**Kick-off: delta robot for teaching**

College robotics labs need a three-axis delta robot: three driven arms that carry a small platform from above, in a free-standing frame. Students program it, watch it work and reach into it. College technicians maintain it with hand tools and ordinary workshop machines. We will build about 10 a year.

**Work**
- Payload 0.5 kg.
- Working space at least 250 mm across and 150 mm high, starting within 15 mm of the surface it works on.
- At least 0.5 m/s with payload; slower is allowed in the lowest 50 mm.
- Return to a taught point within 1 mm.
- Start from wherever the arms were left, with no search run.

**Fit**
- At most 1.1 x 1.1 m of bench and 1.2 m high, without the leads and controls that lie on the bench.
- At most 50 kg, for two people to lift.
- Benches are up to 10 mm out of level.
- The working space is open to view and hand from the front and both front corners.
- The labs' tools have a 10 mm spigot and three M4 threads on a 30 mm circle. Their fixtures take four M6 screws on a 100 mm square.
- Supply: 24 V DC, 10 A at most, from a bench unit. Control: a PC with USB.

**Students**
- A stop button on the bench in front.
- After a stop or a power cut, the loaded platform sinks at no more than 0.15 m/s.
- We also need a pointing tool for lessons and setting up. In normal running it may press a 35 mm thick hand on the work surface with at most 15 N.
- No damage from 300 N leaning on the front top edge, 150 N on any arm, or 100 N upward on the tool.

**Service**
- A technician replaces a faulty drive within an hour.

---

### Arm and rod lengths

I lay out a working cylinder 300 mm across, from 300 to 500 mm below the shoulders, so that lessons don't run at its edge. The shoulders sit 150 mm from the centre, the platform's joints 50 mm.

At the far rim of the floor, a platform joint is 250 mm across and 500 mm down from its shoulder, or 559 mm away. A 200 mm arm with 300 mm rods spans only 500 mm, and even the brief's 250 mm circle needs 548 mm at that depth. I take 400 mm rods. The arms then work from 23° above level to 86° below, inside a permitted range of -30° to +90°. The rods keep at least 0.71 of their full leverage on the arm.

### A frame that students can see into

Four corner posts would be stiff, but two would stand in the front corners' view. Two rear posts alone leave the roof hanging: a 300 N lean would sink the front edge about 6 mm. So I add two struts that lean 34° and meet the roof about 95 mm behind its front rail. Low down, where the tool works, they are well back.

The frame is 890 mm square and 917 mm high, in 47.6 mm square S235 tube with a 1.5 mm wall. The elbow axes swing out to 350 mm from the centre, so the 795 mm inside can't shrink much. The front rail bends under 300 N with 300 × 842 / 4 = 63 N m, or 16 MPa on its 4,000 mm³. At the thin-walled joints I estimate 45 MPa, and 92 MPa at a foot.

### Hanging three drives

A 6 mm steel plate across the roof would weigh 30 kg. Three flat tubes, 76 by 35 mm, weigh about 5 kg. They form a pinwheel, each with one end on the roof and the other on its neighbour. Each drive lies along its tube, so its torque twists a closed section.

Welding leaves no true seats. Six solid steel sleeves are therefore welded through the tubes, then faced to one plane and drilled. The motor plates seat on them.

### Shoulder torque

The payload alone asks 0.43 N m of each shoulder in the middle of the space: 4.9 N / 3, over 0.74 for the rods' slope, times 0.2 m times 0.98. With the moving parts' weight, I estimate 1.7 N m at the worst place.

A brushed 24 V motor gives 0.12 N m at 3,200 rpm. Two planetary stages (13.4:1) would make 1.1 N m at 70% efficiency, which is too little. Three stages (49:1) give 4.1 N m rated, 5.5 N m peak and 390°/s.

A 25 x 37 x 7 bearing in the motor plate carries the arm's overhung load, together with the gearhead's own bearing. The gearhead's pilot floats by 0.3 mm, so that this bearing alone sets the centre.

### Reading the arm, not the motor

An encoder on the motor wouldn't see gear play, and 1° of it moves an elbow 3.5 mm. A 14-bit absolute magnetic ring sits on the hub, after gears and key. One step is 0.022°, or 0.08 mm at the elbow, and nothing needs homing.

### Balance instead of brakes

Brakes hold fully, but add three devices and their wiring. I use steel counterweights of 0.87 kg, which give 0.79 N m each, and relays that short the motors at a stop. The weights are cranked 22.5° downward, so they balance best with the arm 22.5° below level, within its working range. With an arm straight down, its weight still passes about 6 mm under the carrier. The platform creeps down instead of holding.

### Joints

Within the cylinder the rods swing up to 22° to either side, more than ordinary ball-jointed rod ends allow. Each elbow and wrist is therefore a 10 mm stainless cross shaft in two flanged ball bearings. A pair of rods, 100 mm apart, turns on bronze sleeves at its ends.

The rods run 10 mm to one side of the shafts, which tries to tilt their eyes. A 40 N wave washer, acting at the flange's 6 mm radius, holds an eye square up to 40 × 6 / 10 = 24 N. The rods are 9.5 mm aluminium tube with a 1.9 mm wall. They buckle at about 1,500 N, against 39 N for a pair at peak torque.

### Pointer and work surface

If the bench were the work surface, levelling the feet would change its height. A 340 mm aluminium plate therefore stands on 20 mm spacers on a rail across the base. At the cylinder's floor the pointer is 9.5 mm above it.

A fault stop may run on by 18 mm, so on a 35 mm hand the pointer may have to give way by 35 - 9.5 + 18 = 43.5 mm. A stroke of 34 mm would be used up on a hand thicker than about 25 mm. The pointer therefore slides up 44 mm against a spring, from 4.7 to 14.6 N. Its 92 mm holder leaves the spring 20 mm at full stroke; one 10 mm shorter would leave 10 mm, and the spring is solid at 12.6 mm.

The pointer's 4 mm ball also centres in seven 3 mm holes in the plate, which serve for calibration.

### Making ten a year

No piece justifies a mould or die.
- Frame members are sawn, drilled, welded and powder coated.
- Motor plates, arms and platform are milled from 6061; bearing seats that must line up are bored in one set-up.
- Hubs, shafts, weights, blocks and sleeves are turned, mostly from standard bar sizes.
- The control box is laser-cut and folded aluminium with an acrylic window. Work plate and window are flat laser-cut blanks.
- Gearmotors, encoders, bearings, feet, connectors and the stop station are bought.

### Leads and stopping

No lead rides on a moving link. Motor looms run inside the tubes, encoder leads over the carriers, to a box on the front carrier. One board per axis drives its motor. The PC connects through a USB to RS-485 converter.

The stop button cuts motor power and shorts the motors. Resetting it only permits a restart, which the PC must command.

### Assembly and service

The roof is welded flat and machined before it joins the base. Each limb is built and tested on the bench, then hung with two M8 screws and two plugs. Each plate is turned the same way against its dowels, which keeps the shoulders evenly spaced. Platform, rods and box follow. Setting the pointer in the seven holes finds the encoder zeros. To replace a drive, the technician frees two rods, two screws, two plugs and any clips on the leads, then calibrates again.

### Check against the brief

- **Volume:** met; ordinary workshop processes and bought laser blanks.
- **Working space:** met, 300 by 200 mm, from 9.5 mm above the plate.
- **Payload:** 4.1 N m rated against an estimated 1.7 N m; to be tested.
- **Speed:** met by calculation. The drives allow 6.8 rad/s × 0.2 m × 0.71 = 0.97 m/s anywhere in the cylinder. The controllers slow the platform to 0.2 m/s at the floor; that they allow 0.5 m/s from 50 mm higher is to be tested.
- **Return within 1 mm:** to be tested. Above 24 N in a rod, joint clearance may shift its tip by an estimated 0.4 mm.
- **Start without a search run:** the absolute encoders need none. Starting with the platform sunk below the cylinder's floor is to be tested with the control software.
- **Size:** met, about 950 by 935 by 1,052 mm with the coiled leads.
- **Mass:** estimated at 46 kg with its leads, 29 kg of it frame; to be weighed. The changes below may add 4 kg at most. Panels of 2 mm polycarbonate take about 3.9 kg of that (four of 0.8 × 0.35 m and 0.5 m² on top, at 2.4 kg/m²); that leaves next to nothing for the stops and the stronger gearheads, so what they add must come off other pieces, such as the motor plates at 1 kg each. How is to be worked out before they are chosen.
- **Levelling:** met, 13 mm.
- **Open view:** met; no upright stands at the front corners, and the clear panels can end about 220 mm below the shoulders, 80 mm above the cylinder.
- **Tools and fixtures:** met, with the given hole patterns.
- **Supply:** met at rated load, with 6.3 A for three motors and at most 1 A for the logic. With limits of 3.2 A, all three motors at their peak could take 9.6 A, which with the logic may pass 10 A for seconds. Each motor is therefore limited to 2.8 A (3 × 2.8 + 1 = 9.4 A, as the bridges don't hold it exactly), which sets the peak torque at 5.5 N m; to be tested.
- **PC and stop button:** met.
- **Sinking:** estimated at 0.06 m/s loaded, 0.1 m/s at the rim; to be tested.
- **Pointer on a 35 mm hand:** met as a steady force, 4.7 + 25.5 × 0.224 + 0.4 for the pointer's own weight = 10.8 N; the first touch at speed is to be tested. After a fault stop's 18 mm it is 4.7 + 43.5 × 0.224 + 0.4 = 14.8 N; the run-on is to be measured.
- **Leaning, 300 N:** estimated at 92 MPa at most against 235 MPa yield; to be tested.
- **150 N on an arm:** missed up or down, where it puts 150 × 0.2 = 30 N m on a gearhead rated at about 4 N m. With 1.7 N m of weight and a tenth in hand, that takes gearheads that bear at least 35 N m; which ones do, and fit the motor plates and the mass, is to be worked out. Sideways at the elbow, 150 N gives about 87 MPa in the arm's webs; to be tested.
- **100 N on the tool:** missed with these gearheads. It puts about 9 N m on each shoulder in the middle of the space and up to 15 N m on one of them at its rim, over the drive's 5.5 N m peak. Gear friction may keep the arms from giving way, so the gears must bear it, as the stronger gearheads would; to be tested.
- **Drive replacement:** to be timed, including the panels that must come off.

Two more weak spots remain, and both stay open. The shoulders' full range includes poses that hit a strut or the plate, and only the controllers prevent them. Stops or buffers that also work when a controller fails or a hand pushes an arm must be worked out. There is no guard around the arms, which is a miss where students reach in. Clear panels must close the frame's top and sides down past the elbows' lowest reach, with the working space open below; blows from rods and platform there, and pinching by the arms, which a hand can still reach from below, are to be tested. How the panels are held is to be worked out: a 2 mm sheet fixed only along its top would give way by over 100 mm under 10 N at its lower edge. So is their way round the control box and the leads.

The model that follows has neither the stops, the panels nor the stronger gearheads yet, and all three hold up its release.

design.py (build123d, millimetres) builds the pieces and their assembly, and ends with product, the parts list, where each made piece names the folder of its shop programs. Its other words: bodies: what moves as one, the first standing still; joins: how the copies of a body hold; joints: a tree, each at 0 in the pose drawn; stops: copies that meet at the end of a range; loops: pins that close a linkage; couples: gears, screws, belts and cables; springs: their two ends; cables: drawn only; order: each copy with the way it comes from, and how far; show: about six seconds of the product at work; beside: lies by the product; yearly: how many are made in a year; spec: the ratings, loads, sizes and flows of such a product; drives: what moves each axis; tools: tool points with their payload. Part 1 of 3:

FILE: design.py
"""A three-axis delta robot for teaching, in a welded tube frame."""
import math

from build123d import *


# ---- Linkage
BASE_RADIUS = 150
ARM_LENGTH = 200
ROD_LENGTH = 400
PLATFORM_RADIUS = 50
ROD_SPACING = 100
LIMB_ANGLES = (-90, 150, 30)  # front, rear left, rear right
SHOULDER_RANGE = (-30, 90)  # from level, positive downward
WORK_CYLINDER = (300, 300, 500)  # diameter, and from and to below the shoulders: each servo board refuses a target outside it; it clears the struts, and the work plate by 9
PIN_RANGE = 50  # of each rod, to either side of square: what the shoulders' whole range asks
POSE = (29, -8, -457)  # the platform, from the centre of the three shoulders

FRAME_SIDE = 890
FRAME_HEIGHT = 917
TUBE = 47.625  # 1 7/8 inch square
TUBE_WALL = 1.5
TUBE_CORNER = 3
STRUT_LEAN = 34
STRUT_Y = 4
CENTRE = (25, 10)  # of the three shoulders, from the frame's centre
CARRIER_WIDTH = 76.2
CARRIER_HEIGHT = 34.925
VENT_D = 4  # lets the air out of a closed tube while it is welded
VENT_AT = 100
PASS_D = 25  # deburred cable way from tube to tube
LEAD_GROMMET = (12, 8)  # hole and bore
BOX_GROMMET = (20, 15)
GROMMET_LIP = 2
GROMMET_SKIN = 0.8
TIE = (2.5, 1, 5, 4.7, 3.6)  # strap's width and thickness, head's length, width and height
RIVET_NUT_HOLE = 6
STRUT_GROMMET_AT = 150  # from the strut's middle
RAIL_GROMMET_Y = 275
RAIL_PASS_Y = -325
CARRIER_GROMMET_AT = 300
BOX_GROMMET_AT = 257
CRUSH_D = 17.462  # solid until the roof is welded, so that its hole may lie 2 off centre
CRUSH_HOLE = 17.5
SEAT_PROUD = 0.5  # the sleeves' faced ends, on which a motor plate seats
BOSS_D = 22.225
BOSS_HEIGHT = 22
BOSS_RELIEF = (9, 10)  # keeps the thread away from the weld
FOOT_THREAD = 8
FOOT_STUD = 25  # screws out 13 to level the frame
FOOT_D = 25
FOOT_HEIGHT = 12
FOOT_NUT = 4

FLOOR_GAP = FOOT_HEIGHT + FOOT_NUT + BOSS_HEIGHT
ROOF_TOP = FLOOR_GAP + FRAME_HEIGHT
RAIL_LENGTH = FRAME_SIDE - TUBE  # along its centre line
RAIL_AT = RAIL_LENGTH / 2
FRAME_INSIDE = RAIL_AT - TUBE / 2
POST_LENGTH = FRAME_HEIGHT - 2 * TUBE
STRUT_LENGTH = POST_LENGTH / math.cos(math.radians(STRUT_LEAN))
# The carriers form a pinwheel. Along each, x runs from its arm's plane toward its motor, and y outward.
SIN60 = math.sin(math.radians(60))
CARRIER_START = -(1.5 * BASE_RADIUS - CARRIER_WIDTH / 2) / SIN60
CARRIER_JUNCTION = BASE_RADIUS * SIN60 - CARRIER_START / 2  # where the next carrier meets its inner wall
CARRIER_ENDS = (  # where each meets the roof, and its mitre there
    (FRAME_INSIDE + CENTRE[0], 0),
    ((FRAME_INSIDE - CENTRE[1] - BASE_RADIUS / 2) / SIN60, -30),
    (2 * (FRAME_INSIDE - CENTRE[0] - BASE_RADIUS * SIN60), -60),
)
CARRIER_TIP = (FRAME_INSIDE + CENTRE[1] + BASE_RADIUS / 2) / SIN60  # the right carrier's tip is trimmed for the front rail

# ---- Work table: a rail across the base carries a round plate under the shoulders
TABLE_NUT = (9, 13, 1.5)  # M6 rivet nut: its hole, and its head's diameter and thickness
TABLE_THREAD = 6
TABLE_SCREW_GRID = (240, 50)
TABLE_SCREW_HEAD = 13.44  # ISO 10642
TABLE_SPACER = (20, 10, 10, 12)  # length, across flats, stud and tapped depth
TABLE_D = 340
TABLE_THICK = 6.35
DATUM_D = 3  # the pointer's ball centres in these holes, which only the calibration mode reaches: one in the middle, the others on a circle
DATUM_CIRCLE = 260
DATUM_COUNT = 6
FIXTURE_GRID = (100, 100, 2, 2)  # tapped holes for what the robot works on
TABLE_RAIL_Z = FLOOR_GAP + TUBE / 2
TABLE_Z = TABLE_RAIL_Z + CARRIER_HEIGHT / 2 + TABLE_NUT[2] + TABLE_SPACER[0]

# ---- Motor plate: z runs from its arm face toward the motor
PLATE_WIDTH = 76.2
PLATE_THICK = 31.75
PLATE_ABOVE = 133
PLATE_BELOW = 41
PLATE_AT = 51  # its arm face, from the arm's middle
PLATE_LIP_D = 35
PLATE_LIP = 1.5
PLATE_SEAT_END = 13
PLATE_CHAMBER_D = 38
PILOT_DEPTH = 5.5
PILOT_FLOAT = 0.3  # the gearhead is centred by the shoulder bearing, not by its pilot
SHOULDER_BEARING = (25, 37, 7)  # 6805
BORE_CLIP = (39, 1.6, 1.44, 3.25)  # DIN 472 groove and its width; thickness and radial wall of the spiral ring in it
MOTOR_SCREW_CIRCLE = 52
MOTOR_SCREW_SINK = (9.5, 5.2)
SPARE_CIRCLE = 42
SPARE_DEPTH = 5
PLATE_SCREW_SPACING = 52
PLATE_SCREW_DEPTH = 20
DOWEL = (5, 12)
DOWEL_SPACING = 28
DOWEL_Z = 7.5
DOWEL_DEPTH = 8
CABLE_BORE = (11, 10.5, 22.5, 113)  # diameter, x, z and depth: the encoder's plug passes through it
BORE_BUSH = (13, 11, 35)  # diameter, bore and length: it carries the bore on through the carrier
BUSH_HOLE = 13.1
READER_ANGLE = 45
READER_FLOOR = 17
READER_POCKET = (27.5, 22, 3.5)  # reach from the axis, width and corner radius
READER_SCREWS = (22, 13)  # from the axis, and apart
READER_SCREW_DEPTH = 6.5
SHOULDER_Z = ROOF_TOP - CARRIER_HEIGHT - SEAT_PROUD - PLATE_ABOVE

# ---- Gearmotor: z runs back from the gearhead's flange
GEARHEAD_D = 62
GEARHEAD_LENGTH = 46
GEARHEAD_NOSE = 14.5
GEARHEAD_PILOT = (40, 5)
GEARHEAD_SIDE_HOLE = (6, 34)  # diameter and place
ADAPTER_LENGTH = 14
MOTOR_D = 51
MOTOR_LENGTH = 113
MOTOR_CAP = 3
MOTOR_SHAFT_D = 8
ARMATURE_D = 32
MOTOR_LEAD_AT = (6, -20)
OUTPUT_D = 14
OUTPUT_LENGTH = 45
KEY = (5, 25, 3, 2.3)  # DIN 6885: width, length, depth in the shaft and in the hub
KEY_AT = -30
RING_GEAR_D = 48  # gears are drawn to their pitch circles
SUN_D = 18  # three like stages give 49:1
STAGE_PITCH = 10
PLANET_WIDTH = 6.5
STAGE_RATIO = 1 + RING_GEAR_D / SUN_D
GEAR_EFFICIENCY = 0.7
MOTOR_TORQUE = 0.12  # N m
MOTOR_RPM = 3200
MOTOR_AMPS = 2.1
MOTOR_PEAK_AMPS = 2.8  # the bridge's limit, for seconds
ENCODER_RING = (24.5, 21, 7)  # diameter, bore and width: it rides on the hub and passes through the shoulder bearing
ENCODER_GAP = 0.5
READER = (13, 20, 7)
GEARHEAD_AT = PLATE_AT + PLATE_THICK
MOTOR_AT = GEARHEAD_LENGTH + ADAPTER_LENGTH
MOTOR_END = MOTOR_AT + MOTOR_LENGTH
PILOT_BORE = GEARHEAD_PILOT[0] + PILOT_FLOAT

# ---- Upper arm and hub: z runs from the arm's middle toward the motor
ARM_THICK = 19.05
ARM_HUB_D = 50.8
ELBOW_D = 36
ARM_BLEND = 5
ARM_SLOT = (29, 175, 9.5)  # from, to and width
ARM_SCREW_CIRCLE = 38
HUB_PILOT = (25, 3)
HUB_FLANGE = 11
HUB_RELIEF = (20, 36)  # diameter, and where it ends
HUB_SINK = (8, 4.5)
HUB_SET_SCREWS = (40.5, 47)  # two in a row hold the peak torque, so that the key doesn't knock
HUB_COLLAR = (27, 1, 2)  # diameter, width and the ramp behind it: it stops on the bearing's inner ring
HUB_TURN = 60  # its keyway, from the arm
HUB_DOWEL = (4, 12, 7)  # diameter, length and its hole's depth in the arm: pressed half in, on the screws' circle toward the elbow
BEARING_AT = PLATE_AT + PLATE_LIP
RING_AT = PLATE_AT + READER_FLOOR
HUB_END = RING_AT + ENCODER_RING[2]
EDGE = 0.5  # broken edges and lead-ins

# ---- Counterweight, all of steel: z runs out from the shoulder axis
WEIGHT_CRANK = 22.5
WEIGHT_REACH = 128
STEM_SEAT = 24.3
STEM_NECK_D = 14
STEM_CONE = (26, 51)  # diameter at its end, and where that is
STEM_D = 36
STEM_STUD = (8, 25)  # steel, half in the arm and half in the stem
STEM_STUD_DEPTH = 17
STEM_SET_SCREW = (4, 5)  # in the arm's outer face, on the screws' circle: it locks the stud
COLLAR_D = 50.8
COLLAR_LENGTH = 25

# ---- Elbows and wrists
CROSS_BEARING = (10, 19, 5)  # F6800
CROSS_FLANGE = (21, 1)
SHAFT_COLLAR = (12.7, 2.5)
SHAFT_CLIP = (9.6, 1.1, 1)  # DIN 471 groove, its width, and the ring's thickness: 0.1 of end play
SHAFT_END = (8, 6.4)
BLOCK_D = 19.05
BLOCK_FLATS = 12
BLOCK_INNER = 11  # from its pin to each end
BLOCK_OUTER = 9
BLOCK_BORE_DEPTH = 6.7
BLOCK_PIN_AT = 3.2  # from its inner end
SPRING_PIN_D = 2
PIVOT_D = 5
PIVOT_HOLE = 5.1
PIVOT_HEAD = 11.2  # ISO 10642
SLEEVE_D = 7
SLEEVE_FLANGE = (12, 0.8)
SLEEVE_EDGE = 0.15
PIVOT_WASHER = (10, 0.5)
PIVOT_PLAY = 0.02  # of the sleeve in its reamed eye
WAVE_WASHER = (7.2, 11, 0.2)  # it holds the eye square against the sleeve's flange
WAVE_HEIGHT = (0.6, 0.85)  # fitted and free
WAVE_FORCE = 40  # N
RUNNING_PLAY = 0.05
SLIP_PLAY = 0.04
PRESS = 0.02  # a seat for a dowel or key is this much under size
BEARING_PRESS = 0.01
BEARING_SLIP = 0.02  # a seat that slides into a bearing by hand is this much under size
BEARING_FACE = ARM_THICK / 2 + CROSS_FLANGE[1]
SHAFT_SHOULDER = ROD_SPACING / 2 - BLOCK_INNER

# ---- Rods
ROD_D = 9.525
ROD_WALL = 1.9
ROD_END_THICK = 6.35
ROD_END_TIP = 7  # from the eye to the free end of the head
ROD_END_NECK = 22
ROD_END_CORNER = 2
ROD_SPIGOT = (6, 14)
ROD_PIN_AT = 5
ROD_REAM_DEPTH = 16
ROD_TUBE_LENGTH = ROD_LENGTH - 2 * ROD_END_NECK
EYE_TOP = SLEEVE_FLANGE[1] + ROD_END_THICK
SLEEVE_LENGTH = EYE_TOP + WAVE_HEIGHT[0]
ROD_OFFSET = BLOCK_FLATS / 2 + SLEEVE_FLANGE[1] + ROD_END_THICK / 2

# ---- Platform and tool: z = 0 in the plane of the wrists
LOBE_WIDTH = 28
LOBE_TOP = 12.5
LOBE_CHAMFER = 8
LOBE_HEEL = 16  # the chamfer under it
STAR_TOP = -12
STAR_BOTTOM = -30
STAR_BLEND = 12
TOOL_PILOT_D = 10
TOOL_SCREW_CIRCLE = 30  # three M4
HOLDER_D = 25.4
HOLDER_BORE = (19.5, 80)
HOLDER_SEAT = (20, 14)
HOLDER_LENGTH = 92
HOLDER_FLANGE = 10
HOLDER_EAR_D = 8.5
HOLDER_SPIGOT = 4
HOLDER_SLOT = (17, 77, 9)  # from, to and width
HOLDER_POCKET = (10, 90)  # diameter, and its floor from the lower end: it seats the spring and stops the pointer
POCKET_LEAD_IN = (11.5, 118)  # diameter and angle
GUIDE_FLANGE = 3  # the pointer's bronze guide, in the holder's seat
GUIDE_PLUG = 13
GUIDE_NECK = (10, 21)  # diameter, and where it ends
GUIDE_SCREW = (3, 7, 45)  # thread, place and direction
POINTER_D = 6  # the robot is calibrated with it; it slides up against a spring when it meets the work plate or a hand
POINTER_PLAY = 0.03
POINTER_LENGTH = 48  # below the holder
POINTER_TIP = (4, 6)  # its ball, and the length of the taper
POINTER_STROKE = 44
POINTER_COLLAR = (10, 5)  # pinned on: the spring holds it down on the guide's neck
COLLAR_SLEEVE_D = 7.4  # it centres the spring, and meets the pocket's floor at full stroke
POINTER_SPRING = (0.7, 9.5, 16, 85)  # wire, diameter, active coils and free length: 4.7 N at rest and 14.6 N at full stroke
POINTER_PASS_D = 6.4  # the pointer's tail runs through the whole spring and the holder's spigot
POINTER_TAIL = HOLDER_LENGTH + HOLDER_SPIGOT
COLLAR_PIN_AT = GUIDE_NECK[1] + POINTER_COLLAR[1] / 2
SPRING_AT = GUIDE_NECK[1] + POINTER_COLLAR[1]
TOOL_POINT = STAR_BOTTOM - HOLDER_LENGTH - POINTER_LENGTH
TOUCH_DEPTH = SHOULDER_Z + TOOL_POINT - TABLE_Z - TABLE_THICK  # of the platform, as the ball meets the work plate

# ---- Control box: x to the right, y up, z from its back toward the front
CASE_LENGTH = 235
CASE_HEIGHT = 96
CASE_SHEET = 1.52
CASE_BEND = 1.6
CASE_RELIEF = 1
CASE_LIP = 8
CASE_TAB = (17, 6, 69)  # length, and from and to along z: four of them carry the end walls
CASE_TAB_GAP = 0.2
CASE_RIVET = (3.3, 37, 58)  # hole, y and z
CASE_X = -220
CASE_LIFT = 1  # it stands on the heads of its rivet nuts
WINDOW_THICK = 3
WINDOW_GAP = 0.5
WINDOW_SLOTS = (8, 18, 12, 3)  # count, pitch, length and width
PILLAR_LENGTH = 70
PILLARS = [(x, y) for x in (-105, 105) for y in (-38, 32)]
CASE_DEPTH = CASE_SHEET + PILLAR_LENGTH + WINDOW_THICK
CASE_MIDDLE = 37.5  # over the carrier's centre line
CASE_SCREWS = [(x, CASE_MIDDLE + z) for x in (-85, 85) for z in (-7.5, 22.5)]  # x and z, in front of the boards' parts
CASE_DRIVER_HOLE = 9
CASE_CABLE_HOLE = 28
CASE_CABLE_X = CENTRE[0] - BOX_GROMMET_AT - CASE_X
SUPPLY_SOCKET = (20, 12, 48)  # thread, y and z in the left wall: GX20
BUS_SOCKET = (12, -18, 24)  # GX12
STOP_SOCKET = (12, -18, 48)  # GX12
ENCODER_THREAD = 8  # three M8 sockets in the right wall
ENCODER_SOCKET_Y = (20, 0, -20)
PANEL_PLAY = 0.2
# GX and M8 series, by thread. Socket: front, flange, its thickness, back, cups, pins' circle, bore. Plug: ring, body, length
PANEL_SOCKET = {20: (13, 24, 2.5, 8.5, 5, 11, 17), 12: (9.5, 15, 2, 6.5, 3.5, 5.4, 9.6), 8: (9.5, 11, 2, 5, 2.5, 3.4, 5.6)}
PANEL_PLUG = {20: (23.5, 21, 45), 12: (15, 13, 34), 8: (10, 9.5, 32)}
SUPPLY_VOLTS = 24
STANDOFF = (4.2, 8)
BOARD_THICK = 1.6
BOARD_HEIGHT = 78
BOARD_Y = -2
BOARD_HOLE = (3.2, 4)  # diameter, and distance from the edges
BOARD_CORNER = 2
POWER_BOARD = (64, -69)  # width and x
SERVO_BOARD_WIDTH = 44
SERVO_BOARD_X = (-13, 33, 79)
# JST wire-to-board series: pitch, length beyond the pins, the body's back and front from the pins, socket height, mated height
JST = {"VH": (3.96, 3.9, 4.8, 2, 9.4, 16.5), "XH": (2.5, 4.9, 3.4, 2.35, 7, 9.8)}
JST_HOLE = {"VH": 1.7, "XH": 0.95}
VH_BASE = 3.2
VH_POST = (1.14, 10.9)  # square, and height
VH_WALL = (3, 3.7, 7, 2.4)  # the lock wall's face and its barb from the pins, the barb's height, and how much shorter than the body it is
VH_LATCH = (4.5, 5.7, 10, 11)  # the plug's latch: its two faces from the pins, its greatest width, and the height of its hinge; the mated pair is 10.5 deep
PORT_KINDS = {"Feed": ("VH", 7), "Power": ("VH", 2), "Encoder": ("XH", 6), "Button": ("XH", 4), "Bus": ("XH", 3)}
# Kind, x, y and turn. Unturned, a latch faces +y; each has 4.5 or more free in front of it
SERVO_PORTS = {"J1": ("Feed", 0, 31, 0), "J2": ("Power", 9.4, -33, -90), "J3": ("Encoder", -5.2, -34, 0)}
FEED_X, FEED_Y, FEED_PITCH = 16.7, 26, 15
POWER_PORTS = {"J1": ("Power", -19, 31, 0), **{f"J{n + 2}": ("Feed", FEED_X, FEED_Y - n * FEED_PITCH, 0) for n in range(3)}, "J5": ("Button", -4, -34, 0), "J6": ("Bus", -17, -34, 0)}

# ---- Stop station: it lies on the bench in front of the frame, and its lead reaches to either side of the front
STATION = (106, 68, 53)
STATION_BASE = 27
STATION_WALL = 2.5
STATION_AT = (-290, -520)
BUTTON_PITCH = 44
BUTTON_HOLE = 22
BUTTON_COLLAR = 29.5
STOP_COLLAR = 11
STOP_HEAD = (40, 19, 39)  # diameter, height, and its top over the lid
STOP_STROKE = 5
RESET_COLLAR = 11
RESET_STROKE = 4
CONTACT_BLOCK = (10, 36, 24)
GLAND_THREAD = 16
STOP_LEAD_D = 5.5

# ---- Leads outside the frame: their clips
CLIP = (20, 2, 16, 9)  # base, its thickness, and the loop's inner width and height
HOOK = (20, 2, 20, 36)
HOOK_AT = (432, 724)
HOOK_EYE = 20  # its screw, above the loop's middle
COIL_X = 440
MOTOR_CONNECTOR = (7, 40, 7)  # width, mated length, and the socket's nose
STRUT_CONNECTOR_AT = 220
WIRE_CLAMP = (14, 1.5, 3.6, 1.8)  # as CLIP: it grips motor 3's two wires on the back of the right strut
WIRE_CLAMP_AT = (335, 10)  # from the strut's middle, and inward from its centre line
SPAN_SAG = 10  # from there to the roof the lead is cut to hang this much, in a plane outside the sweep of elbow 3
SPAN_CONNECTOR_AT = 0.2  # as a share of the span

CLEAR = {3: 3.4, 4: 4.5, 5: 5.5, 6: 6.6, 8: 9}  # clearance holes
UP = (Align.CENTER, Align.CENTER, Align.MIN)
DOWN = (Align.CENTER, Align.CENTER, Align.MAX)


def polar(radius, angle):
    return radius * math.cos(math.radians(angle)), radius * math.sin(math.radians(angle))


def turned(*points):
    """A solid of revolution about z, from its half section (radius, z)."""
    with BuildPart(mode=Mode.PRIVATE) as solid:
        with BuildSketch(Plane.XZ):
            Polygon(*points, align=None)
        revolve(axis=Axis.Z)
    return solid.part


def bore(d, z0, z1, lead0=EDGE, lead1=EDGE):
    """The room of a bore along z, with a lead-in at each end that is given one."""
    r = d / 2
    low = [(r + lead0, z0), (r, z0 + lead0)] if lead0 else [(r, z0)]
    high = [(r, z1 - lead1), (r + lead1, z1)] if lead1 else [(r, z1)]
    return turned((0, z0), *low, *high, (0, z1))


# ================================================================ Frame
def tube(width, height, start, end):
    """A length of hollow section along x. Each end is (x on the centre line, mitre angle)."""
    with BuildPart(mode=Mode.PRIVATE) as length:
        with BuildSketch(Plane.YZ):
            RectangleRounded(width, height, TUBE_CORNER)
            RectangleRounded(width - 2 * TUBE_WALL, height - 2 * TUBE_WALL, TUBE_CORNER - TUBE_WALL, mode=Mode.SUBTRACT)
        extrude(amount=FRAME_SIDE, both=True)
        for (x, mitre), keep in ((start, Keep.TOP), (end, Keep.BOTTOM)):
            split(bisect_by=Plane((x, 0, 0), z_dir=(*polar(1, -mitre), 0)), keep=keep)
    return length.part


def wall_holes(holes):
    """Holes (point on the outer face, way in, diameter) through one wall of a tube."""
    with BuildPart(mode=Mode.PRIVATE) as drills:
        for at, way, d in holes:
            with Locations(Plane(at, z_dir=way)):
                Cylinder(d / 2, 2 * TUBE_WALL, align=UP)
    return drills.part


RAIL_ENDS = ((-RAIL_AT, 45), (RAIL_AT, -45))  # +y is the inside of the square
POST_ENDS = ((-POST_LENGTH / 2, 0), (POST_LENGTH / 2, 0))
STRUT_ENDS = ((-STRUT_LENGTH / 2, -STRUT_LEAN), (STRUT_LENGTH / 2, -STRUT_LEAN))
STRUT_TOP_Y = STRUT_Y - POST_LENGTH / 2 * math.tan(math.radians(STRUT_LEAN))
FRONT_CARRIER_Y = CENTRE[1] - BASE_RADIUS
INNER_WALL, UNDERSIDE, TOPSIDE = (0, -1, 0), (0, 0, 1), (0, 0, -1)  # the way into each wall of a rail

RAIL_HOLES = [((VENT_AT, 0, -TUBE / 2), UNDERSIDE, VENT_D)]
LEFT_RAIL_HOLES = [((-STRUT_TOP_Y, 0, -TUBE / 2), UNDERSIDE, PASS_D), ((-FRONT_CARRIER_Y, TUBE / 2, (TUBE - CARRIER_HEIGHT) / 2), INNER_WALL, PASS_D)]
RIGHT_RAIL_HOLES = [((RAIL_GROMMET_Y, TUBE / 2, 0), INNER_WALL, LEAD_GROMMET[0]), ((RAIL_PASS_Y, TUBE / 2, (TUBE - CARRIER_HEIGHT) / 2), INNER_WALL, PASS_D)]
POST_HOLES = [((HOOK_AT[1] + HOOK_EYE - FLOOR_GAP - FRAME_HEIGHT / 2, TUBE / 2, RAIL_AT - HOOK_AT[0]), (0, -1, 0), RIVET_NUT_HOLE)]  # the vent; on the right post it takes the hook
STRUT_HOLES = [((STRUT_GROMMET_AT, TUBE / 2, 0), (0, -1, 0), LEAD_GROMMET[0])]

PLATE_SCREWS = [(PLATE_AT + PLATE_THICK / 2, side * PLATE_SCREW_SPACING / 2) for side in (-1, 1)]
BUSH_AT = (PLATE_AT + CABLE_BORE[2], CABLE_BORE[1])
BOTH_WALLS = ((-CARRIER_HEIGHT / 2, UNDERSIDE), (CARRIER_HEIGHT / 2, TOPSIDE))
PLATE_SEAT_HOLES = [  # over each motor plate
    *[((PLATE_AT + DOWEL_Z, side * DOWEL_SPACING / 2, -CARRIER_HEIGHT / 2), UNDERSIDE, DOWEL[0] + 0.1) for side in (-1, 1)],
    *[((*BUSH_AT, z), into, BUSH_HOLE) for z, into in BOTH_WALLS],
]
CRUSH_HOLES = [((x, y, z), into, CRUSH_HOLE) for z, into in BOTH_WALLS for x, y in PLATE_SCREWS]
JUNCTION_HOLE = ((CARRIER_JUNCTION, -CARRIER_WIDTH / 2, 0), (0, 1, 0), PASS_D)
RIVET_NUTS = [(CENTRE[0] - CASE_X - x, z - CASE_MIDDLE) for x, z in CASE_SCREWS]
CARRIER_HOLES = (
    [*CRUSH_HOLES, JUNCTION_HOLE, ((BOX_GROMMET_AT, 0, CARRIER_HEIGHT / 2), TOPSIDE, BOX_GROMMET[0]), *[((x, y, CARRIER_HEIGHT / 2), TOPSIDE, RIVET_NUT_HOLE) for x, y in RIVET_NUTS]],
    [*CRUSH_HOLES, ((CARRIER_GROMMET_AT, 0, -CARRIER_HEIGHT / 2), UNDERSIDE, LEAD_GROMMET[0])],
    [*CRUSH_HOLES, JUNCTION_HOLE],
)
TABLE_RAIL_ENDS = ((-FRAME_INSIDE, 0), (FRAME_INSIDE, 0))
TABLE_SCREWS = [(u * TABLE_SCREW_GRID[0] / 2, v * TABLE_SCREW_GRID[1] / 2) for u in (-1, 1) for v in (-1, 1)]
TABLE_RAIL_HOLES = [((CENTRE[0] + x, y, CARRIER_HEIGHT / 2), TOPSIDE, TABLE_NUT[0]) for x, y in TABLE_SCREWS]  # they vent it too
DATUMS = [(0, 0), *[polar(DATUM_CIRCLE / 2, LIMB_ANGLES[0] + 360 * n / DATUM_COUNT) for n in range(DATUM_COUNT)]]


def square_tube(ends, holes):
    with BuildPart() as member:
        add(tube(TUBE, TUBE, *ends))
        add(wall_holes(holes), mode=Mode.SUBTRACT)
    return member.part


def make_frame_rail():
    return square_tube(RAIL_ENDS, RAIL_HOLES)


def make_left_roof_rail():
    return square_tube(RAIL_ENDS, LEFT_RAIL_HOLES)


def make_right_roof_rail():
    return square_tube(RAIL_ENDS, RIGHT_RAIL_HOLES)


def make_post():
    return square_tube(POST_ENDS, POST_HOLES)


def make_strut():
    return square_tube(STRUT_ENDS, STRUT_HOLES)


def carrier(k):
    with BuildPart() as member:
        add(tube(CARRIER_WIDTH, CARRIER_HEIGHT, (CARRIER_START, -30), CARRIER_ENDS[k]))
        add(wall_holes(PLATE_SEAT_HOLES + CARRIER_HOLES[k]), mode=Mode.SUBTRACT)
        if k == 2:
            split(bisect_by=Plane((CARRIER_TIP, 0, 0), z_dir=(*polar(1, -30), 0)), keep=Keep.BOTTOM)
    return member.part


def make_front_carrier():
    return carrier(0)


def make_rear_carrier():
    return carrier(1)


def make_right_carrier():
    return carrier(2)


def make_crush_sleeve():
    with BuildPart() as sleeve:
        Cylinder(CRUSH_D / 2, CARRIER_HEIGHT + SEAT_PROUD, align=UP)
        Hole(CLEAR[8] / 2)
    return sleeve.part


def make_foot_boss():
    with BuildPart() as boss:
        Cylinder(BOSS_D / 2, BOSS_HEIGHT, align=UP)
        chamfer(boss.edges().sort_by(Axis.Z)[-1], EDGE)
        with Locations((0, 0, BOSS_HEIGHT)):
            CounterBoreHole(FOOT_THREAD / 2, BOSS_RELIEF[0] / 2, BOSS_RELIEF[1])
    return boss.part


# ================================================================ Work table
def make_table_rail():
    with BuildPart() as member:
        add(tube(CARRIER_WIDTH, CARRIER_HEIGHT, *TABLE_RAIL_ENDS))
        add(wall_holes(TABLE_RAIL_HOLES), mode=Mode.SUBTRACT)
    return member.part


def make_work_plate():
    with BuildPart() as plate:
        Cylinder(TABLE_D / 2, TABLE_THICK, align=UP)
        with Locations((0, 0, TABLE_THICK)):
            with Locations(*TABLE_SCREWS):
                CounterSinkHole(CLEAR[TABLE_THREAD] / 2, TABLE_SCREW_HEAD / 2, counter_sink_angle=90)
            with Locations(*DATUMS):
                Hole(DATUM_D / 2)
            with GridLocations(*FIXTURE_GRID):
                Hole(TABLE_THREAD / 2)
    return plate.part


# ================================================================ Shoulder
def make_motor_plate():
    seat_d, seat_top = SHOULDER_BEARING[1], PLATE_LIP + SHOULDER_BEARING[2]
    pilot_floor = PLATE_THICK - PILOT_DEPTH
    reach, width, corner = READER_POCKET
    top = Plane((0, PLATE_ABOVE, 0), x_dir=(1, 0, 0), z_dir=(0, 1, 0))
    with BuildPart() as plate:
        with BuildSketch():
            with Locations((0, (PLATE_ABOVE - PLATE_BELOW) / 2)):
                Rectangle(PLATE_WIDTH, PLATE_ABOVE + PLATE_BELOW)
        extrude(amount=PLATE_THICK)
        # lip, bearing seat, circlip groove, encoder chamber and gearhead pilot, all bored from the motor's side
        add(turned(
            (0, 0), (PLATE_LIP_D / 2, 0), (PLATE_LIP_D / 2, PLATE_LIP), (seat_d / 2, PLATE_LIP),
            (seat_d / 2, seat_top), (BORE_CLIP[0] / 2, seat_top), (BORE_CLIP[0] / 2, seat_top + BORE_CLIP[1]), (seat_d / 2, seat_top + BORE_CLIP[1]),
            (seat_d / 2, PLATE_SEAT_END), (PLATE_CHAMBER_D / 2, PLATE_SEAT_END + (PLATE_CHAMBER_D - seat_d) / 2), (PLATE_CHAMBER_D / 2, pilot_floor),
            (PILOT_BORE / 2, pilot_floor), (PILOT_BORE / 2, PLATE_THICK - EDGE), (PILOT_BORE / 2 + EDGE, PLATE_THICK), (0, PLATE_THICK),
        ), mode=Mode.SUBTRACT)
        with BuildSketch(Plane.XY.offset(READER_FLOOR)):
            with Locations(Rot(0, 0, READER_ANGLE)):
                RectangleRounded(reach, width, corner, align=(Align.MIN, Align.CENTER))
        extrude(amount=PLATE_THICK, mode=Mode.SUBTRACT)
        with Locations(*[Rot(0, 0, READER_ANGLE) * Pos(READER_SCREWS[0], side * READER_SCREWS[1] / 2, READER_FLOOR) for side in (-1, 1)]):
            Cylinder(3 / 2, READER_SCREW_DEPTH, align=DOWN, mode=Mode.SUBTRACT)
        with PolarLocations(MOTOR_SCREW_CIRCLE / 2, 4):
            Cylinder(CLEAR[5] / 2, PLATE_THICK, align=UP, mode=Mode.SUBTRACT)
            Cylinder(MOTOR_SCREW_SINK[0] / 2, MOTOR_SCREW_SINK[1], align=UP, mode=Mode.SUBTRACT)
        with PolarLocations(SPARE_CIRCLE / 2, 4, start_angle=45):
            Cylinder(3 / 2, SPARE_DEPTH, align=UP, mode=Mode.SUBTRACT)
        with Locations(top):
            with Locations(*[(side * PLATE_SCREW_SPACING / 2, -PLATE_THICK / 2) for side in (-1, 1)]):
                Cylinder(8 / 2, PLATE_SCREW_DEPTH, align=DOWN, mode=Mode.SUBTRACT)
            with Locations(*[(side * DOWEL_SPACING / 2, -DOWEL_Z) for side in (-1, 1)]):
                add(bore(DOWEL[0] - PRESS, -DOWEL_DEPTH, 0, lead0=0), mode=Mode.SUBTRACT)
            with Locations((CABLE_BORE[1], -CABLE_BORE[2])):
                Cylinder(CABLE_BORE[0] / 2, CABLE_BORE[3], align=DOWN, mode=Mode.SUBTRACT)
    return plate.part


def make_hub():
    face, back = ARM_THICK / 2, ARM_THICK / 2 + HUB_FLANGE
    nose, pilot = face - HUB_PILOT[1] + 0.2, (HUB_PILOT[0] - SLIP_PLAY) / 2
    sleeve, flange = SHOULDER_BEARING[0] / 2, ARM_HUB_D / 2
    collar, behind = HUB_COLLAR[0] / 2, BEARING_AT - HUB_COLLAR[1]
    seat, ring = (SHOULDER_BEARING[0] - BEARING_SLIP) / 2, (ENCODER_RING[1] - SLIP_PLAY) / 2
    with BuildPart() as hub:
        with BuildSketch(Plane.XZ):
            with BuildLine() as section:
                Polyline((0, nose), (pilot - EDGE, nose), (pilot, nose + EDGE), (pilot, face), (flange - EDGE, face), (flange, face + EDGE),
                         (flange, back - EDGE), (flange - EDGE, back), (sleeve, back), (sleeve, behind - HUB_COLLAR[2]), (collar, behind), (collar, BEARING_AT),
                         (seat, BEARING_AT), (seat, RING_AT - EDGE), (seat - EDGE, RING_AT), (ring, RING_AT), (ring, HUB_END - EDGE), (ring - EDGE, HUB_END), (0, HUB_END), close=True)
                fillet(section.vertices().sort_by_distance((sleeve, back, 0))[0], 1)
            make_face()
        revolve(axis=Axis.Z)
        add(bore(OUTPUT_D, nose, HUB_END, lead0=0), mode=Mode.SUBTRACT)
        add(bore(HUB_RELIEF[0], nose, HUB_RELIEF[1], 0, 0), mode=Mode.SUBTRACT)
        with Locations((0, 0, HUB_RELIEF[1])):
            Box(OUTPUT_D / 2 + KEY[3], KEY[0], HUB_END, align=(Align.MIN, Align.CENTER, Align.MIN), mode=Mode.SUBTRACT)
        with Locations((0, 0, back)):
            with PolarLocations(ARM_SCREW_CIRCLE / 2, 3):
                CounterBoreHole(CLEAR[4] / 2, HUB_SINK[0] / 2, HUB_SINK[1], HUB_FLANGE)
            with Locations(polar(ARM_SCREW_CIRCLE / 2, -HUB_TURN)):
                Hole((HUB_DOWEL[0] + PRESS) / 2, HUB_FLANGE)
        with Locations(*[Plane((0, 0, z), z_dir=(0, 1, 0)) for z in HUB_SET_SCREWS]):
            Cylinder(5 / 2, sleeve + 1, align=UP, mode=Mode.SUBTRACT)
    return hub.part


def arm_outline():
    with BuildSketch(mode=Mode.PRIVATE) as outline:
        Circle(ARM_HUB_D / 2)
        with Locations((ARM_LENGTH, 0)):
            Circle(ELBOW_D / 2)
        Rectangle(ARM_LENGTH, ARM_THICK, align=(Align.MIN, Align.CENTER))
        fillet([v for v in outline.vertices() if abs(abs(v.Y) - ARM_THICK / 2) < 0.01], ARM_BLEND)
        with Locations(Rot(0, 0, 180 + WEIGHT_CRANK) * Pos(STEM_SEAT, 0)):  # seat of the counterweight
            Rectangle(ARM_HUB_D, ARM_HUB_D, align=(Align.MIN, Align.CENTER), mode=Mode.SUBTRACT)
    return outline.sketch


def make_upper_arm():
    half = ARM_THICK / 2
    with BuildPart() as arm:
        extrude(arm_outline(), amount=half, both=True)
        chamfer(arm.edges().group_by(Axis.Z)[0] + arm.edges().group_by(Axis.Z)[-1], EDGE)
        with BuildSketch(Plane.XZ):
            with Locations(((ARM_SLOT[0] + ARM_SLOT[1]) / 2, 0)):
                SlotOverall(ARM_SLOT[1] - ARM_SLOT[0], ARM_SLOT[2])
        extrude(amount=ARM_HUB_D, both=True, mode=Mode.SUBTRACT)
        with Locations((ARM_LENGTH, 0)):
            add(bore(CROSS_BEARING[1] - BEARING_PRESS, -half, half, 0.3, 0.3), mode=Mode.SUBTRACT)
        add(bore(HUB_PILOT[0], half - HUB_PILOT[1], half, lead0=0), mode=Mode.SUBTRACT)
        with PolarLocations(ARM_SCREW_CIRCLE / 2, 3, start_angle=HUB_TURN):
            Hole(4 / 2)
        with Locations((ARM_SCREW_CIRCLE / 2, 0, half)):
            add(bore(HUB_DOWEL[0] - PRESS, -HUB_DOWEL[2], 0, 0, 0.3), mode=Mode.SUBTRACT)
        with Locations(Plane((*polar(STEM_SEAT, 180 + WEIGHT_CRANK), 0), x_dir=(0, 0, 1), z_dir=(*polar(1, WEIGHT_CRANK), 0))):
            Cylinder(STEM_STUD[0] / 2, STEM_STUD_DEPTH, align=UP, mode=Mode.SUBTRACT)
        with Locations(polar(ARM_SCREW_CIRCLE / 2, 180 + WEIGHT_CRANK)):
            Cylinder(STEM_SET_SCREW[0] / 2, half, align=DOWN, mode=Mode.SUBTRACT)
    return arm.part


def make_counterweight_stem():
    r = (STEM_D - 2 * SLIP_PLAY) / 2
    with BuildPart() as stem:
        add(turned(
            (0, STEM_SEAT), (STEM_NECK_D / 2, STEM_SEAT), (STEM_CONE[0] / 2, STEM_CONE[1]), (r - EDGE, STEM_CONE[1]), (r, STEM_CONE[1] + EDGE),
            (r, WEIGHT_REACH - EDGE), (r - EDGE, WEIGHT_REACH), (0, WEIGHT_REACH),
        ))
        with Locations((0, 0, STEM_SEAT)):
            Cylinder(STEM_STUD[0] / 2, STEM_STUD_DEPTH, align=UP, mode=Mode.SUBTRACT)
    return stem.part


def make_counterweight_collar():
    with BuildPart() as collar:
        Cylinder(COLLAR_D / 2, COLLAR_LENGTH, align=UP)
        chamfer(collar.edges().filter_by(GeomType.CIRCLE), 1)
        add(bore(STEM_D, 0, COLLAR_LENGTH), mode=Mode.SUBTRACT)
        with Locations(Plane.YZ.shift_origin((0, 0, COLLAR_LENGTH / 2))):
            Cylinder(5 / 2, COLLAR_D, align=UP, mode=Mode.SUBTRACT)
    return collar.part


# ================================================================ Elbows, wrists and rods
def make_cross_shaft():
    r, end, tip = (CROSS_BEARING[0] - BEARING_SLIP) / 2, (SHAFT_END[0] - SLIP_PLAY) / 2, SHAFT_SHOULDER + SHAFT_END[1]
    with BuildPart() as shaft:
        Cylinder(r, 2 * SHAFT_SHOULDER)
        Cylinder(end, 2 * tip)
        chamfer([e for e in shaft.edges().filter_by(GeomType.CIRCLE) if abs(e.radius - r) < 0.01 or abs(e.center().Z) > tip - 0.01], 0.3)
        with Locations((0, 0, -BEARING_FACE)):
            Cylinder(SHAFT_COLLAR[0] / 2, SHAFT_COLLAR[1], align=DOWN)
        with BuildSketch(Plane.XY.offset(BEARING_FACE)):
            Circle(r)
            Circle(SHAFT_CLIP[0] / 2, mode=Mode.SUBTRACT)
        extrude(amount=SHAFT_CLIP[1], mode=Mode.SUBTRACT)
        with Locations(*[Plane.XZ.shift_origin((0, 0, side * (SHAFT_SHOULDER + BLOCK_PIN_AT))) for side in (-1, 1)]):
            Hole(SPRING_PIN_D / 2)
    return shaft.part


def make_pivot_block():
    """The cross shaft lies along z and the rod's pin along y."""
    with BuildPart() as block:
        with Locations((0, 0, -BLOCK_INNER)):
            Cylinder(BLOCK_D / 2, BLOCK_INNER + BLOCK_OUTER, align=UP)
        chamfer(block.edges().filter_by(GeomType.CIRCLE), EDGE)
        Box(BLOCK_D, BLOCK_FLATS, 4 * BLOCK_INNER, mode=Mode.INTERSECT)
        add(bore(SHAFT_END[0], -BLOCK_INNER, BLOCK_BORE_DEPTH - BLOCK_INNER, 0.4, 0), mode=Mode.SUBTRACT)
        with Locations(Plane.XZ.offset(BLOCK_FLATS / 2)):
            CounterSinkHole(PIVOT_HOLE / 2, PIVOT_HEAD / 2, counter_sink_angle=90)
            with Locations((0, BLOCK_PIN_AT - BLOCK_INNER)):
                Hole(SPRING_PIN_D / 2)
    return block.part


def make_pivot_sleeve():
    with BuildPart() as sleeve:
        Cylinder((SLEEVE_D - PIVOT_PLAY) / 2, SLEEVE_LENGTH, align=UP)
        chamfer(sleeve.edges().sort_by(Axis.Z)[-1], SLEEVE_EDGE)
        Cylinder(SLEEVE_FLANGE[0] / 2, SLEEVE_FLANGE[1], align=UP)
        Hole(PIVOT_HOLE / 2)
    return sleeve.part


def make_rod_end():
    """The rod lies along z and its pin along y."""
    with BuildPart() as end:
        with Locations((0, 0, -ROD_END_TIP)):
            Box(ROD_D, ROD_END_THICK, ROD_END_TIP + ROD_END_NECK, align=UP)
        chamfer(end.edges().filter_by(Axis.Y).group_by(Axis.Z)[0], ROD_END_CORNER)
        with Locations((0, 0, ROD_END_NECK)):
            Cylinder((ROD_SPIGOT[0] - SLIP_PLAY) / 2, ROD_SPIGOT[1], align=UP)
        chamfer(end.edges().sort_by(Axis.Z)[-1], EDGE)
        with Locations(Plane.XZ):
            add(bore(SLEEVE_D, -ROD_END_THICK / 2, ROD_END_THICK / 2, 0.3, 0.3), mode=Mode.SUBTRACT)
        with Locations(Plane.YZ.shift_origin((0, 0, ROD_END_NECK + ROD_PIN_AT))):
            Hole(SPRING_PIN_D / 2)
    return end.part


def make_rod_tube():
    with BuildPart() as rod:
        Cylinder(ROD_D / 2, ROD_TUBE_LENGTH, align=UP)
        Hole(ROD_D / 2 - ROD_WALL)
        add(bore(ROD_SPIGOT[0], 0, ROD_REAM_DEPTH, 0.4, 0), mode=Mode.SUBTRACT)
        add(bore(ROD_SPIGOT[0], ROD_TUBE_LENGTH - ROD_REAM_DEPTH, ROD_TUBE_LENGTH, 0, 0.4), mode=Mode.SUBTRACT)
        with Locations(*[Plane.YZ.shift_origin((0, 0, z)) for z in (ROD_PIN_AT, ROD_TUBE_LENGTH - ROD_PIN_AT)]):
            Hole(SPRING_PIN_D / 2)
    return rod.part


# ================================================================ Platform and tool
def star_outline(reach):
    with BuildSketch(mode=Mode.PRIVATE) as star:
        with PolarLocations(0, 3):
            Rectangle(reach, ARM_THICK, align=(Align.MIN, Align.CENTER))
        fillet(star.vertices().sort_by_distance((0, 0, 0))[:3], STAR_BLEND)
    return star.sketch


def lobe_outline():
    """One lobe, seen along its cross shaft: x outward and y up."""
    with BuildSketch(mode=Mode.PRIVATE) as lobe:
        with Locations((PLATFORM_RADIUS, STAR_BOTTOM)):
            Rectangle(LOBE_WIDTH, LOBE_TOP - STAR_BOTTOM, align=(Align.CENTER, Align.MIN))
        chamfer(lobe.vertices().group_by(Axis.Y)[-1], LOBE_CHAMFER)
        chamfer(lobe.vertices().group_by(Axis.Y)[0].sort_by(Axis.X)[-1], LOBE_HEEL)
    return lobe.sketch


def make_platform():
    with BuildPart() as lobe:
        with BuildSketch(Plane.XZ):
            add(lobe_outline())
        extrude(amount=ARM_THICK / 2, both=True)
        with Locations(Plane.XZ.shift_origin((PLATFORM_RADIUS, 0, 0))):
            add(bore(CROSS_BEARING[1] - BEARING_PRESS, -ARM_THICK / 2, ARM_THICK / 2, 0.3, 0.3), mode=Mode.SUBTRACT)
    with BuildPart() as platform:
        with BuildSketch(Plane.XY.offset(STAR_BOTTOM)):
            add(star_outline(PLATFORM_RADIUS - LOBE_WIDTH / 2))
        extrude(amount=STAR_TOP - STAR_BOTTOM)
        with PolarLocations(0, 3):
            add(lobe.part)
        add(bore(TOOL_PILOT_D, STAR_BOTTOM, STAR_TOP, lead1=0), mode=Mode.SUBTRACT)
        with Locations((0, 0, STAR_TOP)):
            with PolarLocations(TOOL_SCREW_CIRCLE / 2, 3):
                CounterBoreHole(CLEAR[4] / 2, HUB_SINK[0] / 2, HUB_SINK[1])
    return platform.part

def holder_flange_outline():
    with BuildSketch(mode=Mode.PRIVATE) as flange:
        Circle(HOLDER_D / 2)
        with PolarLocations(TOOL_SCREW_CIRCLE / 4, 3):
            SlotCenterToCenter(TOOL_SCREW_CIRCLE / 2, HOLDER_EAR_D)
        fillet([v for v in flange.vertices() if abs(math.hypot(v.X, v.Y) - HOLDER_D / 2) < 0.01], 3.5)
    return flange.sketch


GUIDE_SCREW_AXIS = Rot(0, 0, GUIDE_SCREW[2]) * Pos(0, 0, GUIDE_SCREW[1]) * Rot(0, 90, 0)  # z points outward


def make_tool_holder():
    with BuildPart() as holder:
        Cylinder(HOLDER_D / 2, HOLDER_LENGTH, align=DOWN)
        chamfer(holder.edges().sort_by(Axis.Z)[0], EDGE)
        extrude(holder_flange_outline(), amount=-HOLDER_FLANGE)
        Cylinder((TOOL_PILOT_D - SLIP_PLAY) / 2, HOLDER_SPIGOT, align=UP)
        chamfer(holder.edges().sort_by(Axis.Z)[-1], EDGE)
        for d, depth in (HOLDER_BORE, HOLDER_SEAT):
            add(bore(d, -HOLDER_LENGTH, depth - HOLDER_LENGTH, lead1=0), mode=Mode.SUBTRACT)
        with Locations(Plane((0, 0, HOLDER_BORE[1] - HOLDER_LENGTH), z_dir=(0, 0, -1))):
            CounterSinkHole(HOLDER_POCKET[0] / 2, POCKET_LEAD_IN[0] / 2, HOLDER_POCKET[1] - HOLDER_BORE[1], POCKET_LEAD_IN[1])
        Hole(POINTER_PASS_D / 2)
        with PolarLocations(TOOL_SCREW_CIRCLE / 2, 3):
            Cylinder(4 / 2, HOLDER_FLANGE, align=DOWN, mode=Mode.SUBTRACT)
        with BuildSketch(Plane.XZ, Plane.YZ):
            with Locations((0, -(HOLDER_SLOT[0] + HOLDER_SLOT[1]) / 2)):
                SlotOverall(HOLDER_SLOT[1] - HOLDER_SLOT[0], HOLDER_SLOT[2], rotation=90)
        extrude(amount=HOLDER_D, both=True, mode=Mode.SUBTRACT)
        with Locations(Pos(0, 0, -HOLDER_LENGTH) * GUIDE_SCREW_AXIS):
            Cylinder(CLEAR[GUIDE_SCREW[0]] / 2, HOLDER_D, align=UP, mode=Mode.SUBTRACT)
    return holder.part


def make_pointer_guide():
    """z = 0 is the holder's lower end."""
    flange, plug, neck = HOLDER_D / 2, (HOLDER_SEAT[0] - SLIP_PLAY) / 2, GUIDE_NECK[0] / 2
    with BuildPart() as guide:
        add(turned(
            (0, -GUIDE_FLANGE), (flange - EDGE, -GUIDE_FLANGE), (flange, EDGE - GUIDE_FLANGE), (flange, 0), (plug, 0), (plug, GUIDE_PLUG - EDGE), (plug - EDGE, GUIDE_PLUG),
            (neck, GUIDE_PLUG), (neck, GUIDE_NECK[1]), (0, GUIDE_NECK[1]),
        ))
        add(bore(POINTER_D, -GUIDE_FLANGE, GUIDE_NECK[1], 0.3, 0.3), mode=Mode.SUBTRACT)
        with Locations(GUIDE_SCREW_AXIS):
            Cylinder(GUIDE_SCREW[0] / 2, HOLDER_D, align=UP, mode=Mode.SUBTRACT)
    return guide.part


def make_pointer():
    """z = 0 is the holder's lower end."""
    r, ball = (POINTER_D - POINTER_PLAY) / 2, POINTER_TIP[0] / 2
    with BuildPart() as pointer:
        add(turned((0, POINTER_TAIL), (r - EDGE, POINTER_TAIL), (r, POINTER_TAIL - EDGE), (r, POINTER_TIP[1] - POINTER_LENGTH), (ball, ball - POINTER_LENGTH), (0, ball - POINTER_LENGTH)))
        with BuildSketch(Plane.XZ):
            with Locations((0, ball - POINTER_LENGTH)):
                Circle(ball)
                Rectangle(ball, ball, align=(Align.MIN, Align.MAX), mode=Mode.INTERSECT)
        revolve(axis=Axis.Z)
        with Locations(Plane.XZ.shift_origin((0, 0, COLLAR_PIN_AT))):
            Hole(SPRING_PIN_D / 2)
    return pointer.part


def make_pointer_collar():
    (d, length), top = POINTER_COLLAR, HOLDER_POCKET[1] - POINTER_STROKE - GUIDE_NECK[1]
    with BuildPart() as collar:
        Cylinder(d / 2, length, align=UP)
        Cylinder(COLLAR_SLEEVE_D / 2, top, align=UP)
        add(bore(POINTER_D, 0, top, 0.3, 0), mode=Mode.SUBTRACT)
        with Locations(Plane.XZ.shift_origin((0, 0, length / 2))):
            Hole(SPRING_PIN_D / 2)
    return collar.part


def make_pointer_spring():
    """At its fitted length."""
    wire, d, *_ = POINTER_SPRING
    with BuildPart() as spring:
        Cylinder(d / 2, HOLDER_POCKET[1] - SPRING_AT, align=UP)
        Hole(d / 2 - wire)
    return spring.part


# ================================================================ Control box
def board_holes(width):
    return [(x * (width / 2 - BOARD_HOLE[1]), y * (BOARD_HEIGHT / 2 - BOARD_HOLE[1])) for x in (-1, 1) for y in (-1, 1)]


BOARDS = [POWER_BOARD, *[(SERVO_BOARD_WIDTH, x) for x in SERVO_BOARD_X]]
STANDOFFS = [(at + x, BOARD_Y + y) for width, at in BOARDS for x, y in board_holes(width)]
CASE_OUTER_BEND = CASE_BEND + CASE_SHEET
CASE_TAB_X = CASE_LENGTH / 2 - CASE_SHEET - CASE_TAB_GAP
CASE_FLANGE_X = CASE_TAB_X - CASE_OUTER_BEND - CASE_RELIEF  # half widths of the flanges
CASE_FLANGE_Y = CASE_HEIGHT / 2 - CASE_OUTER_BEND - CASE_RELIEF
END_WALL_HOLES = [*[(-1, *socket) for socket in (SUPPLY_SOCKET, BUS_SOCKET, STOP_SOCKET)], *[(1, ENCODER_THREAD, y, CASE_MIDDLE) for y in ENCODER_SOCKET_Y]]
CASE_CORNERS = [(u, v) for u in (-1, 1) for v in (-1, 1)]
CASE_RIVETS = [Plane((u * CASE_LENGTH / 2, v * CASE_RIVET[1], CASE_RIVET[2]), z_dir=(u, 0, 0)) for u, v in CASE_CORNERS]
RIVET_GRIP = 2 * CASE_SHEET + CASE_TAB_GAP


def bent_strip(outer, inner):
    """The section of a bent strip, from the corners of its two faces."""
    with BuildSketch(mode=Mode.PRIVATE) as strip:
        with BuildLine():
            FilletPolyline(*outer, radius=CASE_OUTER_BEND)
            FilletPolyline(*inner, radius=CASE_BEND)
            Line(outer[0], inner[0])
            Line(outer[-1], inner[-1])
        make_face()
    return strip.sketch


def make_case():
    x, y, z, t = CASE_LENGTH / 2, CASE_HEIGHT / 2, CASE_DEPTH, CASE_SHEET
    with BuildPart() as case:
        with BuildSketch(Plane.YZ):  # floor, back, top and its lip
            add(bent_strip([(-y, z), (-y, 0), (y, 0), (y, z), (y - CASE_LIP, z)], [(t - y, z), (t - y, t), (y - t, t), (y - t, z - t), (y - CASE_LIP, z - t)]))
        extrude(amount=CASE_FLANGE_X, both=True)
        with BuildSketch(Plane.XZ):  # end walls
            add(bent_strip([(-x, z), (-x, 0), (x, 0), (x, z)], [(t - x, z), (t - x, t), (x - t, t), (x - t, z)]))
        extrude(amount=CASE_FLANGE_Y, both=True)
        with BuildSketch(Plane.XY.offset(CASE_TAB[1])):  # tabs
            for u, v in CASE_CORNERS:
                add(bent_strip(*[[(u * CASE_FLANGE_X, v * (y - inset)), (u * (CASE_TAB_X - inset), v * (y - inset)), (u * (CASE_TAB_X - inset), v * (y - CASE_TAB[0]))] for inset in (0, t)]))
        extrude(amount=CASE_TAB[2] - CASE_TAB[1])
        with Locations(*CASE_RIVETS):
            Cylinder(CASE_RIVET[0] / 2, RIVET_GRIP, align=DOWN, mode=Mode.SUBTRACT)
        with BuildSketch():
            with Locations(*STANDOFFS):
                Circle(STANDOFF[0] / 2)
            with Locations(*PILLARS):
                Circle(CLEAR[3] / 2)
        extrude(amount=t, mode=Mode.SUBTRACT)
        with BuildSketch(Plane.XZ.offset(y)):
            with Locations(*CASE_SCREWS):
                Circle(CLEAR[4] / 2)
            with Locations((CASE_CABLE_X, CASE_MIDDLE)):
                Circle(CASE_CABLE_HOLE / 2)
        extrude(amount=-t, mode=Mode.SUBTRACT)
        with BuildSketch(Plane.XZ.offset(-y)):  # for the driver, and to let warm air out
            with Locations(*CASE_SCREWS):
                Circle(CASE_DRIVER_HOLE / 2)
        extrude(amount=t, mode=Mode.SUBTRACT)
        for side, d, *at in END_WALL_HOLES:
            with Locations(Plane((side * x, *at), z_dir=(side, 0, 0))):
                Cylinder((d + PANEL_PLAY) / 2, t, align=DOWN, mode=Mode.SUBTRACT)
    return case.part


WINDOW_X = CASE_LENGTH / 2 - CASE_SHEET - WINDOW_GAP
WINDOW_Y = (CASE_SHEET + WINDOW_GAP - CASE_HEIGHT / 2, CASE_HEIGHT / 2 - CASE_LIP - WINDOW_GAP)
WINDOW_SLOT_Y = WINDOW_Y[0] + 5


def make_window():
    count, pitch, length, width = WINDOW_SLOTS
    with BuildPart() as window:
        with BuildSketch():
            with Locations((0, sum(WINDOW_Y) / 2)):
                RectangleRounded(2 * WINDOW_X, WINDOW_Y[1] - WINDOW_Y[0], 2)
            with Locations(*PILLARS):
                Circle(CLEAR[3] / 2, mode=Mode.SUBTRACT)
            with Locations((0, WINDOW_SLOT_Y)):
                with GridLocations(pitch, 0, count, 1):
                    SlotOverall(length, width, mode=Mode.SUBTRACT)
        extrude(amount=WINDOW_THICK)
    return window.part


def bare_board(width, sockets):
    with BuildPart() as board:
        with BuildSketch():
            RectangleRounded(width, BOARD_HEIGHT, BOARD_CORNER)
            with Locations(*board_holes(width)):
                Circle(BOARD_HOLE[0] / 2, mode=Mode.SUBTRACT)
            for kind, x, y, turn in sockets.values():
                series, pins = PORT_KINDS[kind]
                with Locations(Pos(x, y) * Rot(0, 0, turn)), GridLocations(JST[series][0], 0, pins, 1):
                    Circle(JST_HOLE[series] / 2, mode=Mode.SUBTRACT)
        extrude(amount=BOARD_THICK)
    return board.part


def make_power_board():
    return bare_board(POWER_BOARD[0], POWER_PORTS)


def make_servo_board():
    return bare_board(SERVO_BOARD_WIDTH, SERVO_PORTS)


# ================================================================ Bought: gearmotor and encoder
def make_gearhead():
    with BuildPart() as gearhead:
        Cylinder(GEARHEAD_D / 2, GEARHEAD_LENGTH, align=UP)
        chamfer(gearhead.edges().sort_by(Axis.Z)[0], EDGE)
        Cylinder((GEARHEAD_PILOT[0] - SLIP_PLAY) / 2, GEARHEAD_PILOT[1], align=DOWN)
        chamfer(gearhead.edges().sort_by(Axis.Z)[0], EDGE)
        Hole((OUTPUT_D + SLIP_PLAY) / 2)
        with Locations((0, 0, GEARHEAD_NOSE)):  # ring gear, to its pitch circle
            Cylinder(RING_GEAR_D / 2, GEARHEAD_LENGTH, align=UP, mode=Mode.SUBTRACT)
        with PolarLocations(MOTOR_SCREW_CIRCLE / 2, 4):
            Cylinder(5 / 2, 10, align=UP, mode=Mode.SUBTRACT)
        with Locations(Plane((GEARHEAD_D / 2, 0, GEARHEAD_SIDE_HOLE[1]), z_dir=(1, 0, 0))):
            Hole(GEARHEAD_SIDE_HOLE[0] / 2, 3)
    return gearhead.part


def planet_carrier(z, width):
    """A carrier disc from z, with its three planets drawn to their pitch circles."""
    with BuildPart(mode=Mode.PRIVATE) as stage:
        with Locations((0, 0, z)):
            Cylinder(RING_GEAR_D / 2 - 2, STAGE_PITCH - PLANET_WIDTH - 0.3, align=UP)
        with Locations((0, 0, z + STAGE_PITCH - PLANET_WIDTH - 0.3)):
            with PolarLocations((RING_GEAR_D + SUN_D) / 4, 3):
                Cylinder((RING_GEAR_D - SUN_D) / 4 - RUNNING_PLAY, width, align=UP)
    return stage.part


def make_output_shaft():
    with BuildPart() as shaft:
        with Locations((0, 0, -OUTPUT_LENGTH)):
            Cylinder(OUTPUT_D / 2 - 0.01, OUTPUT_LENGTH + GEARHEAD_NOSE + 1, align=UP)
        chamfer(shaft.edges().sort_by(Axis.Z)[0], EDGE)
        add(planet_carrier(GEARHEAD_NOSE + 0.3, PLANET_WIDTH))
        with BuildSketch(Plane.YZ.offset(OUTPUT_D / 2 - KEY[2])):
            with Locations((0, KEY_AT)):
                SlotOverall(KEY[1], KEY[0] - PRESS, rotation=90)
        extrude(amount=KEY[0], mode=Mode.SUBTRACT)
    return shaft.part


def make_planet_stage(width):
    with BuildPart() as stage:
        add(planet_carrier(0, width))
        Cylinder(SUN_D / 2, PLANET_WIDTH, align=DOWN)
    return stage.part


def make_motor_adapter():
    with BuildPart() as adapter:
        with Locations((0, 0, GEARHEAD_LENGTH)):
            Cylinder(GEARHEAD_D / 2, ADAPTER_LENGTH, align=UP)
        chamfer(adapter.edges().sort_by(Axis.Z)[-1], 1)
        Hole((MOTOR_SHAFT_D + RUNNING_PLAY) / 2)
        with Locations((0, 0, MOTOR_AT)):
            with PolarLocations((GEARHEAD_D + MOTOR_D) / 4 - 0.5, 4):
                Hole(1.7, 4)
    return adapter.part


TIE_SCREWS = [polar(19.5, a) for a in (135, 315)]
CAP_AT = MOTOR_END - MOTOR_CAP


def make_motor_can():
    with BuildPart() as can:
        with Locations((0, 0, MOTOR_AT)):
            Cylinder(MOTOR_D / 2, MOTOR_LENGTH - MOTOR_CAP, align=UP)
            Hole(MOTOR_D / 2 - 2.5, MOTOR_LENGTH)
        with BuildSketch(Plane.XY.offset(MOTOR_AT + 12)):  # two field magnets
            Circle(MOTOR_D / 2 - 2.5)
            Circle(ARMATURE_D / 2 + 0.5, mode=Mode.SUBTRACT)
            Rectangle(MOTOR_D, 12, rotation=135, mode=Mode.SUBTRACT)
        extrude(amount=70)
    return can.part
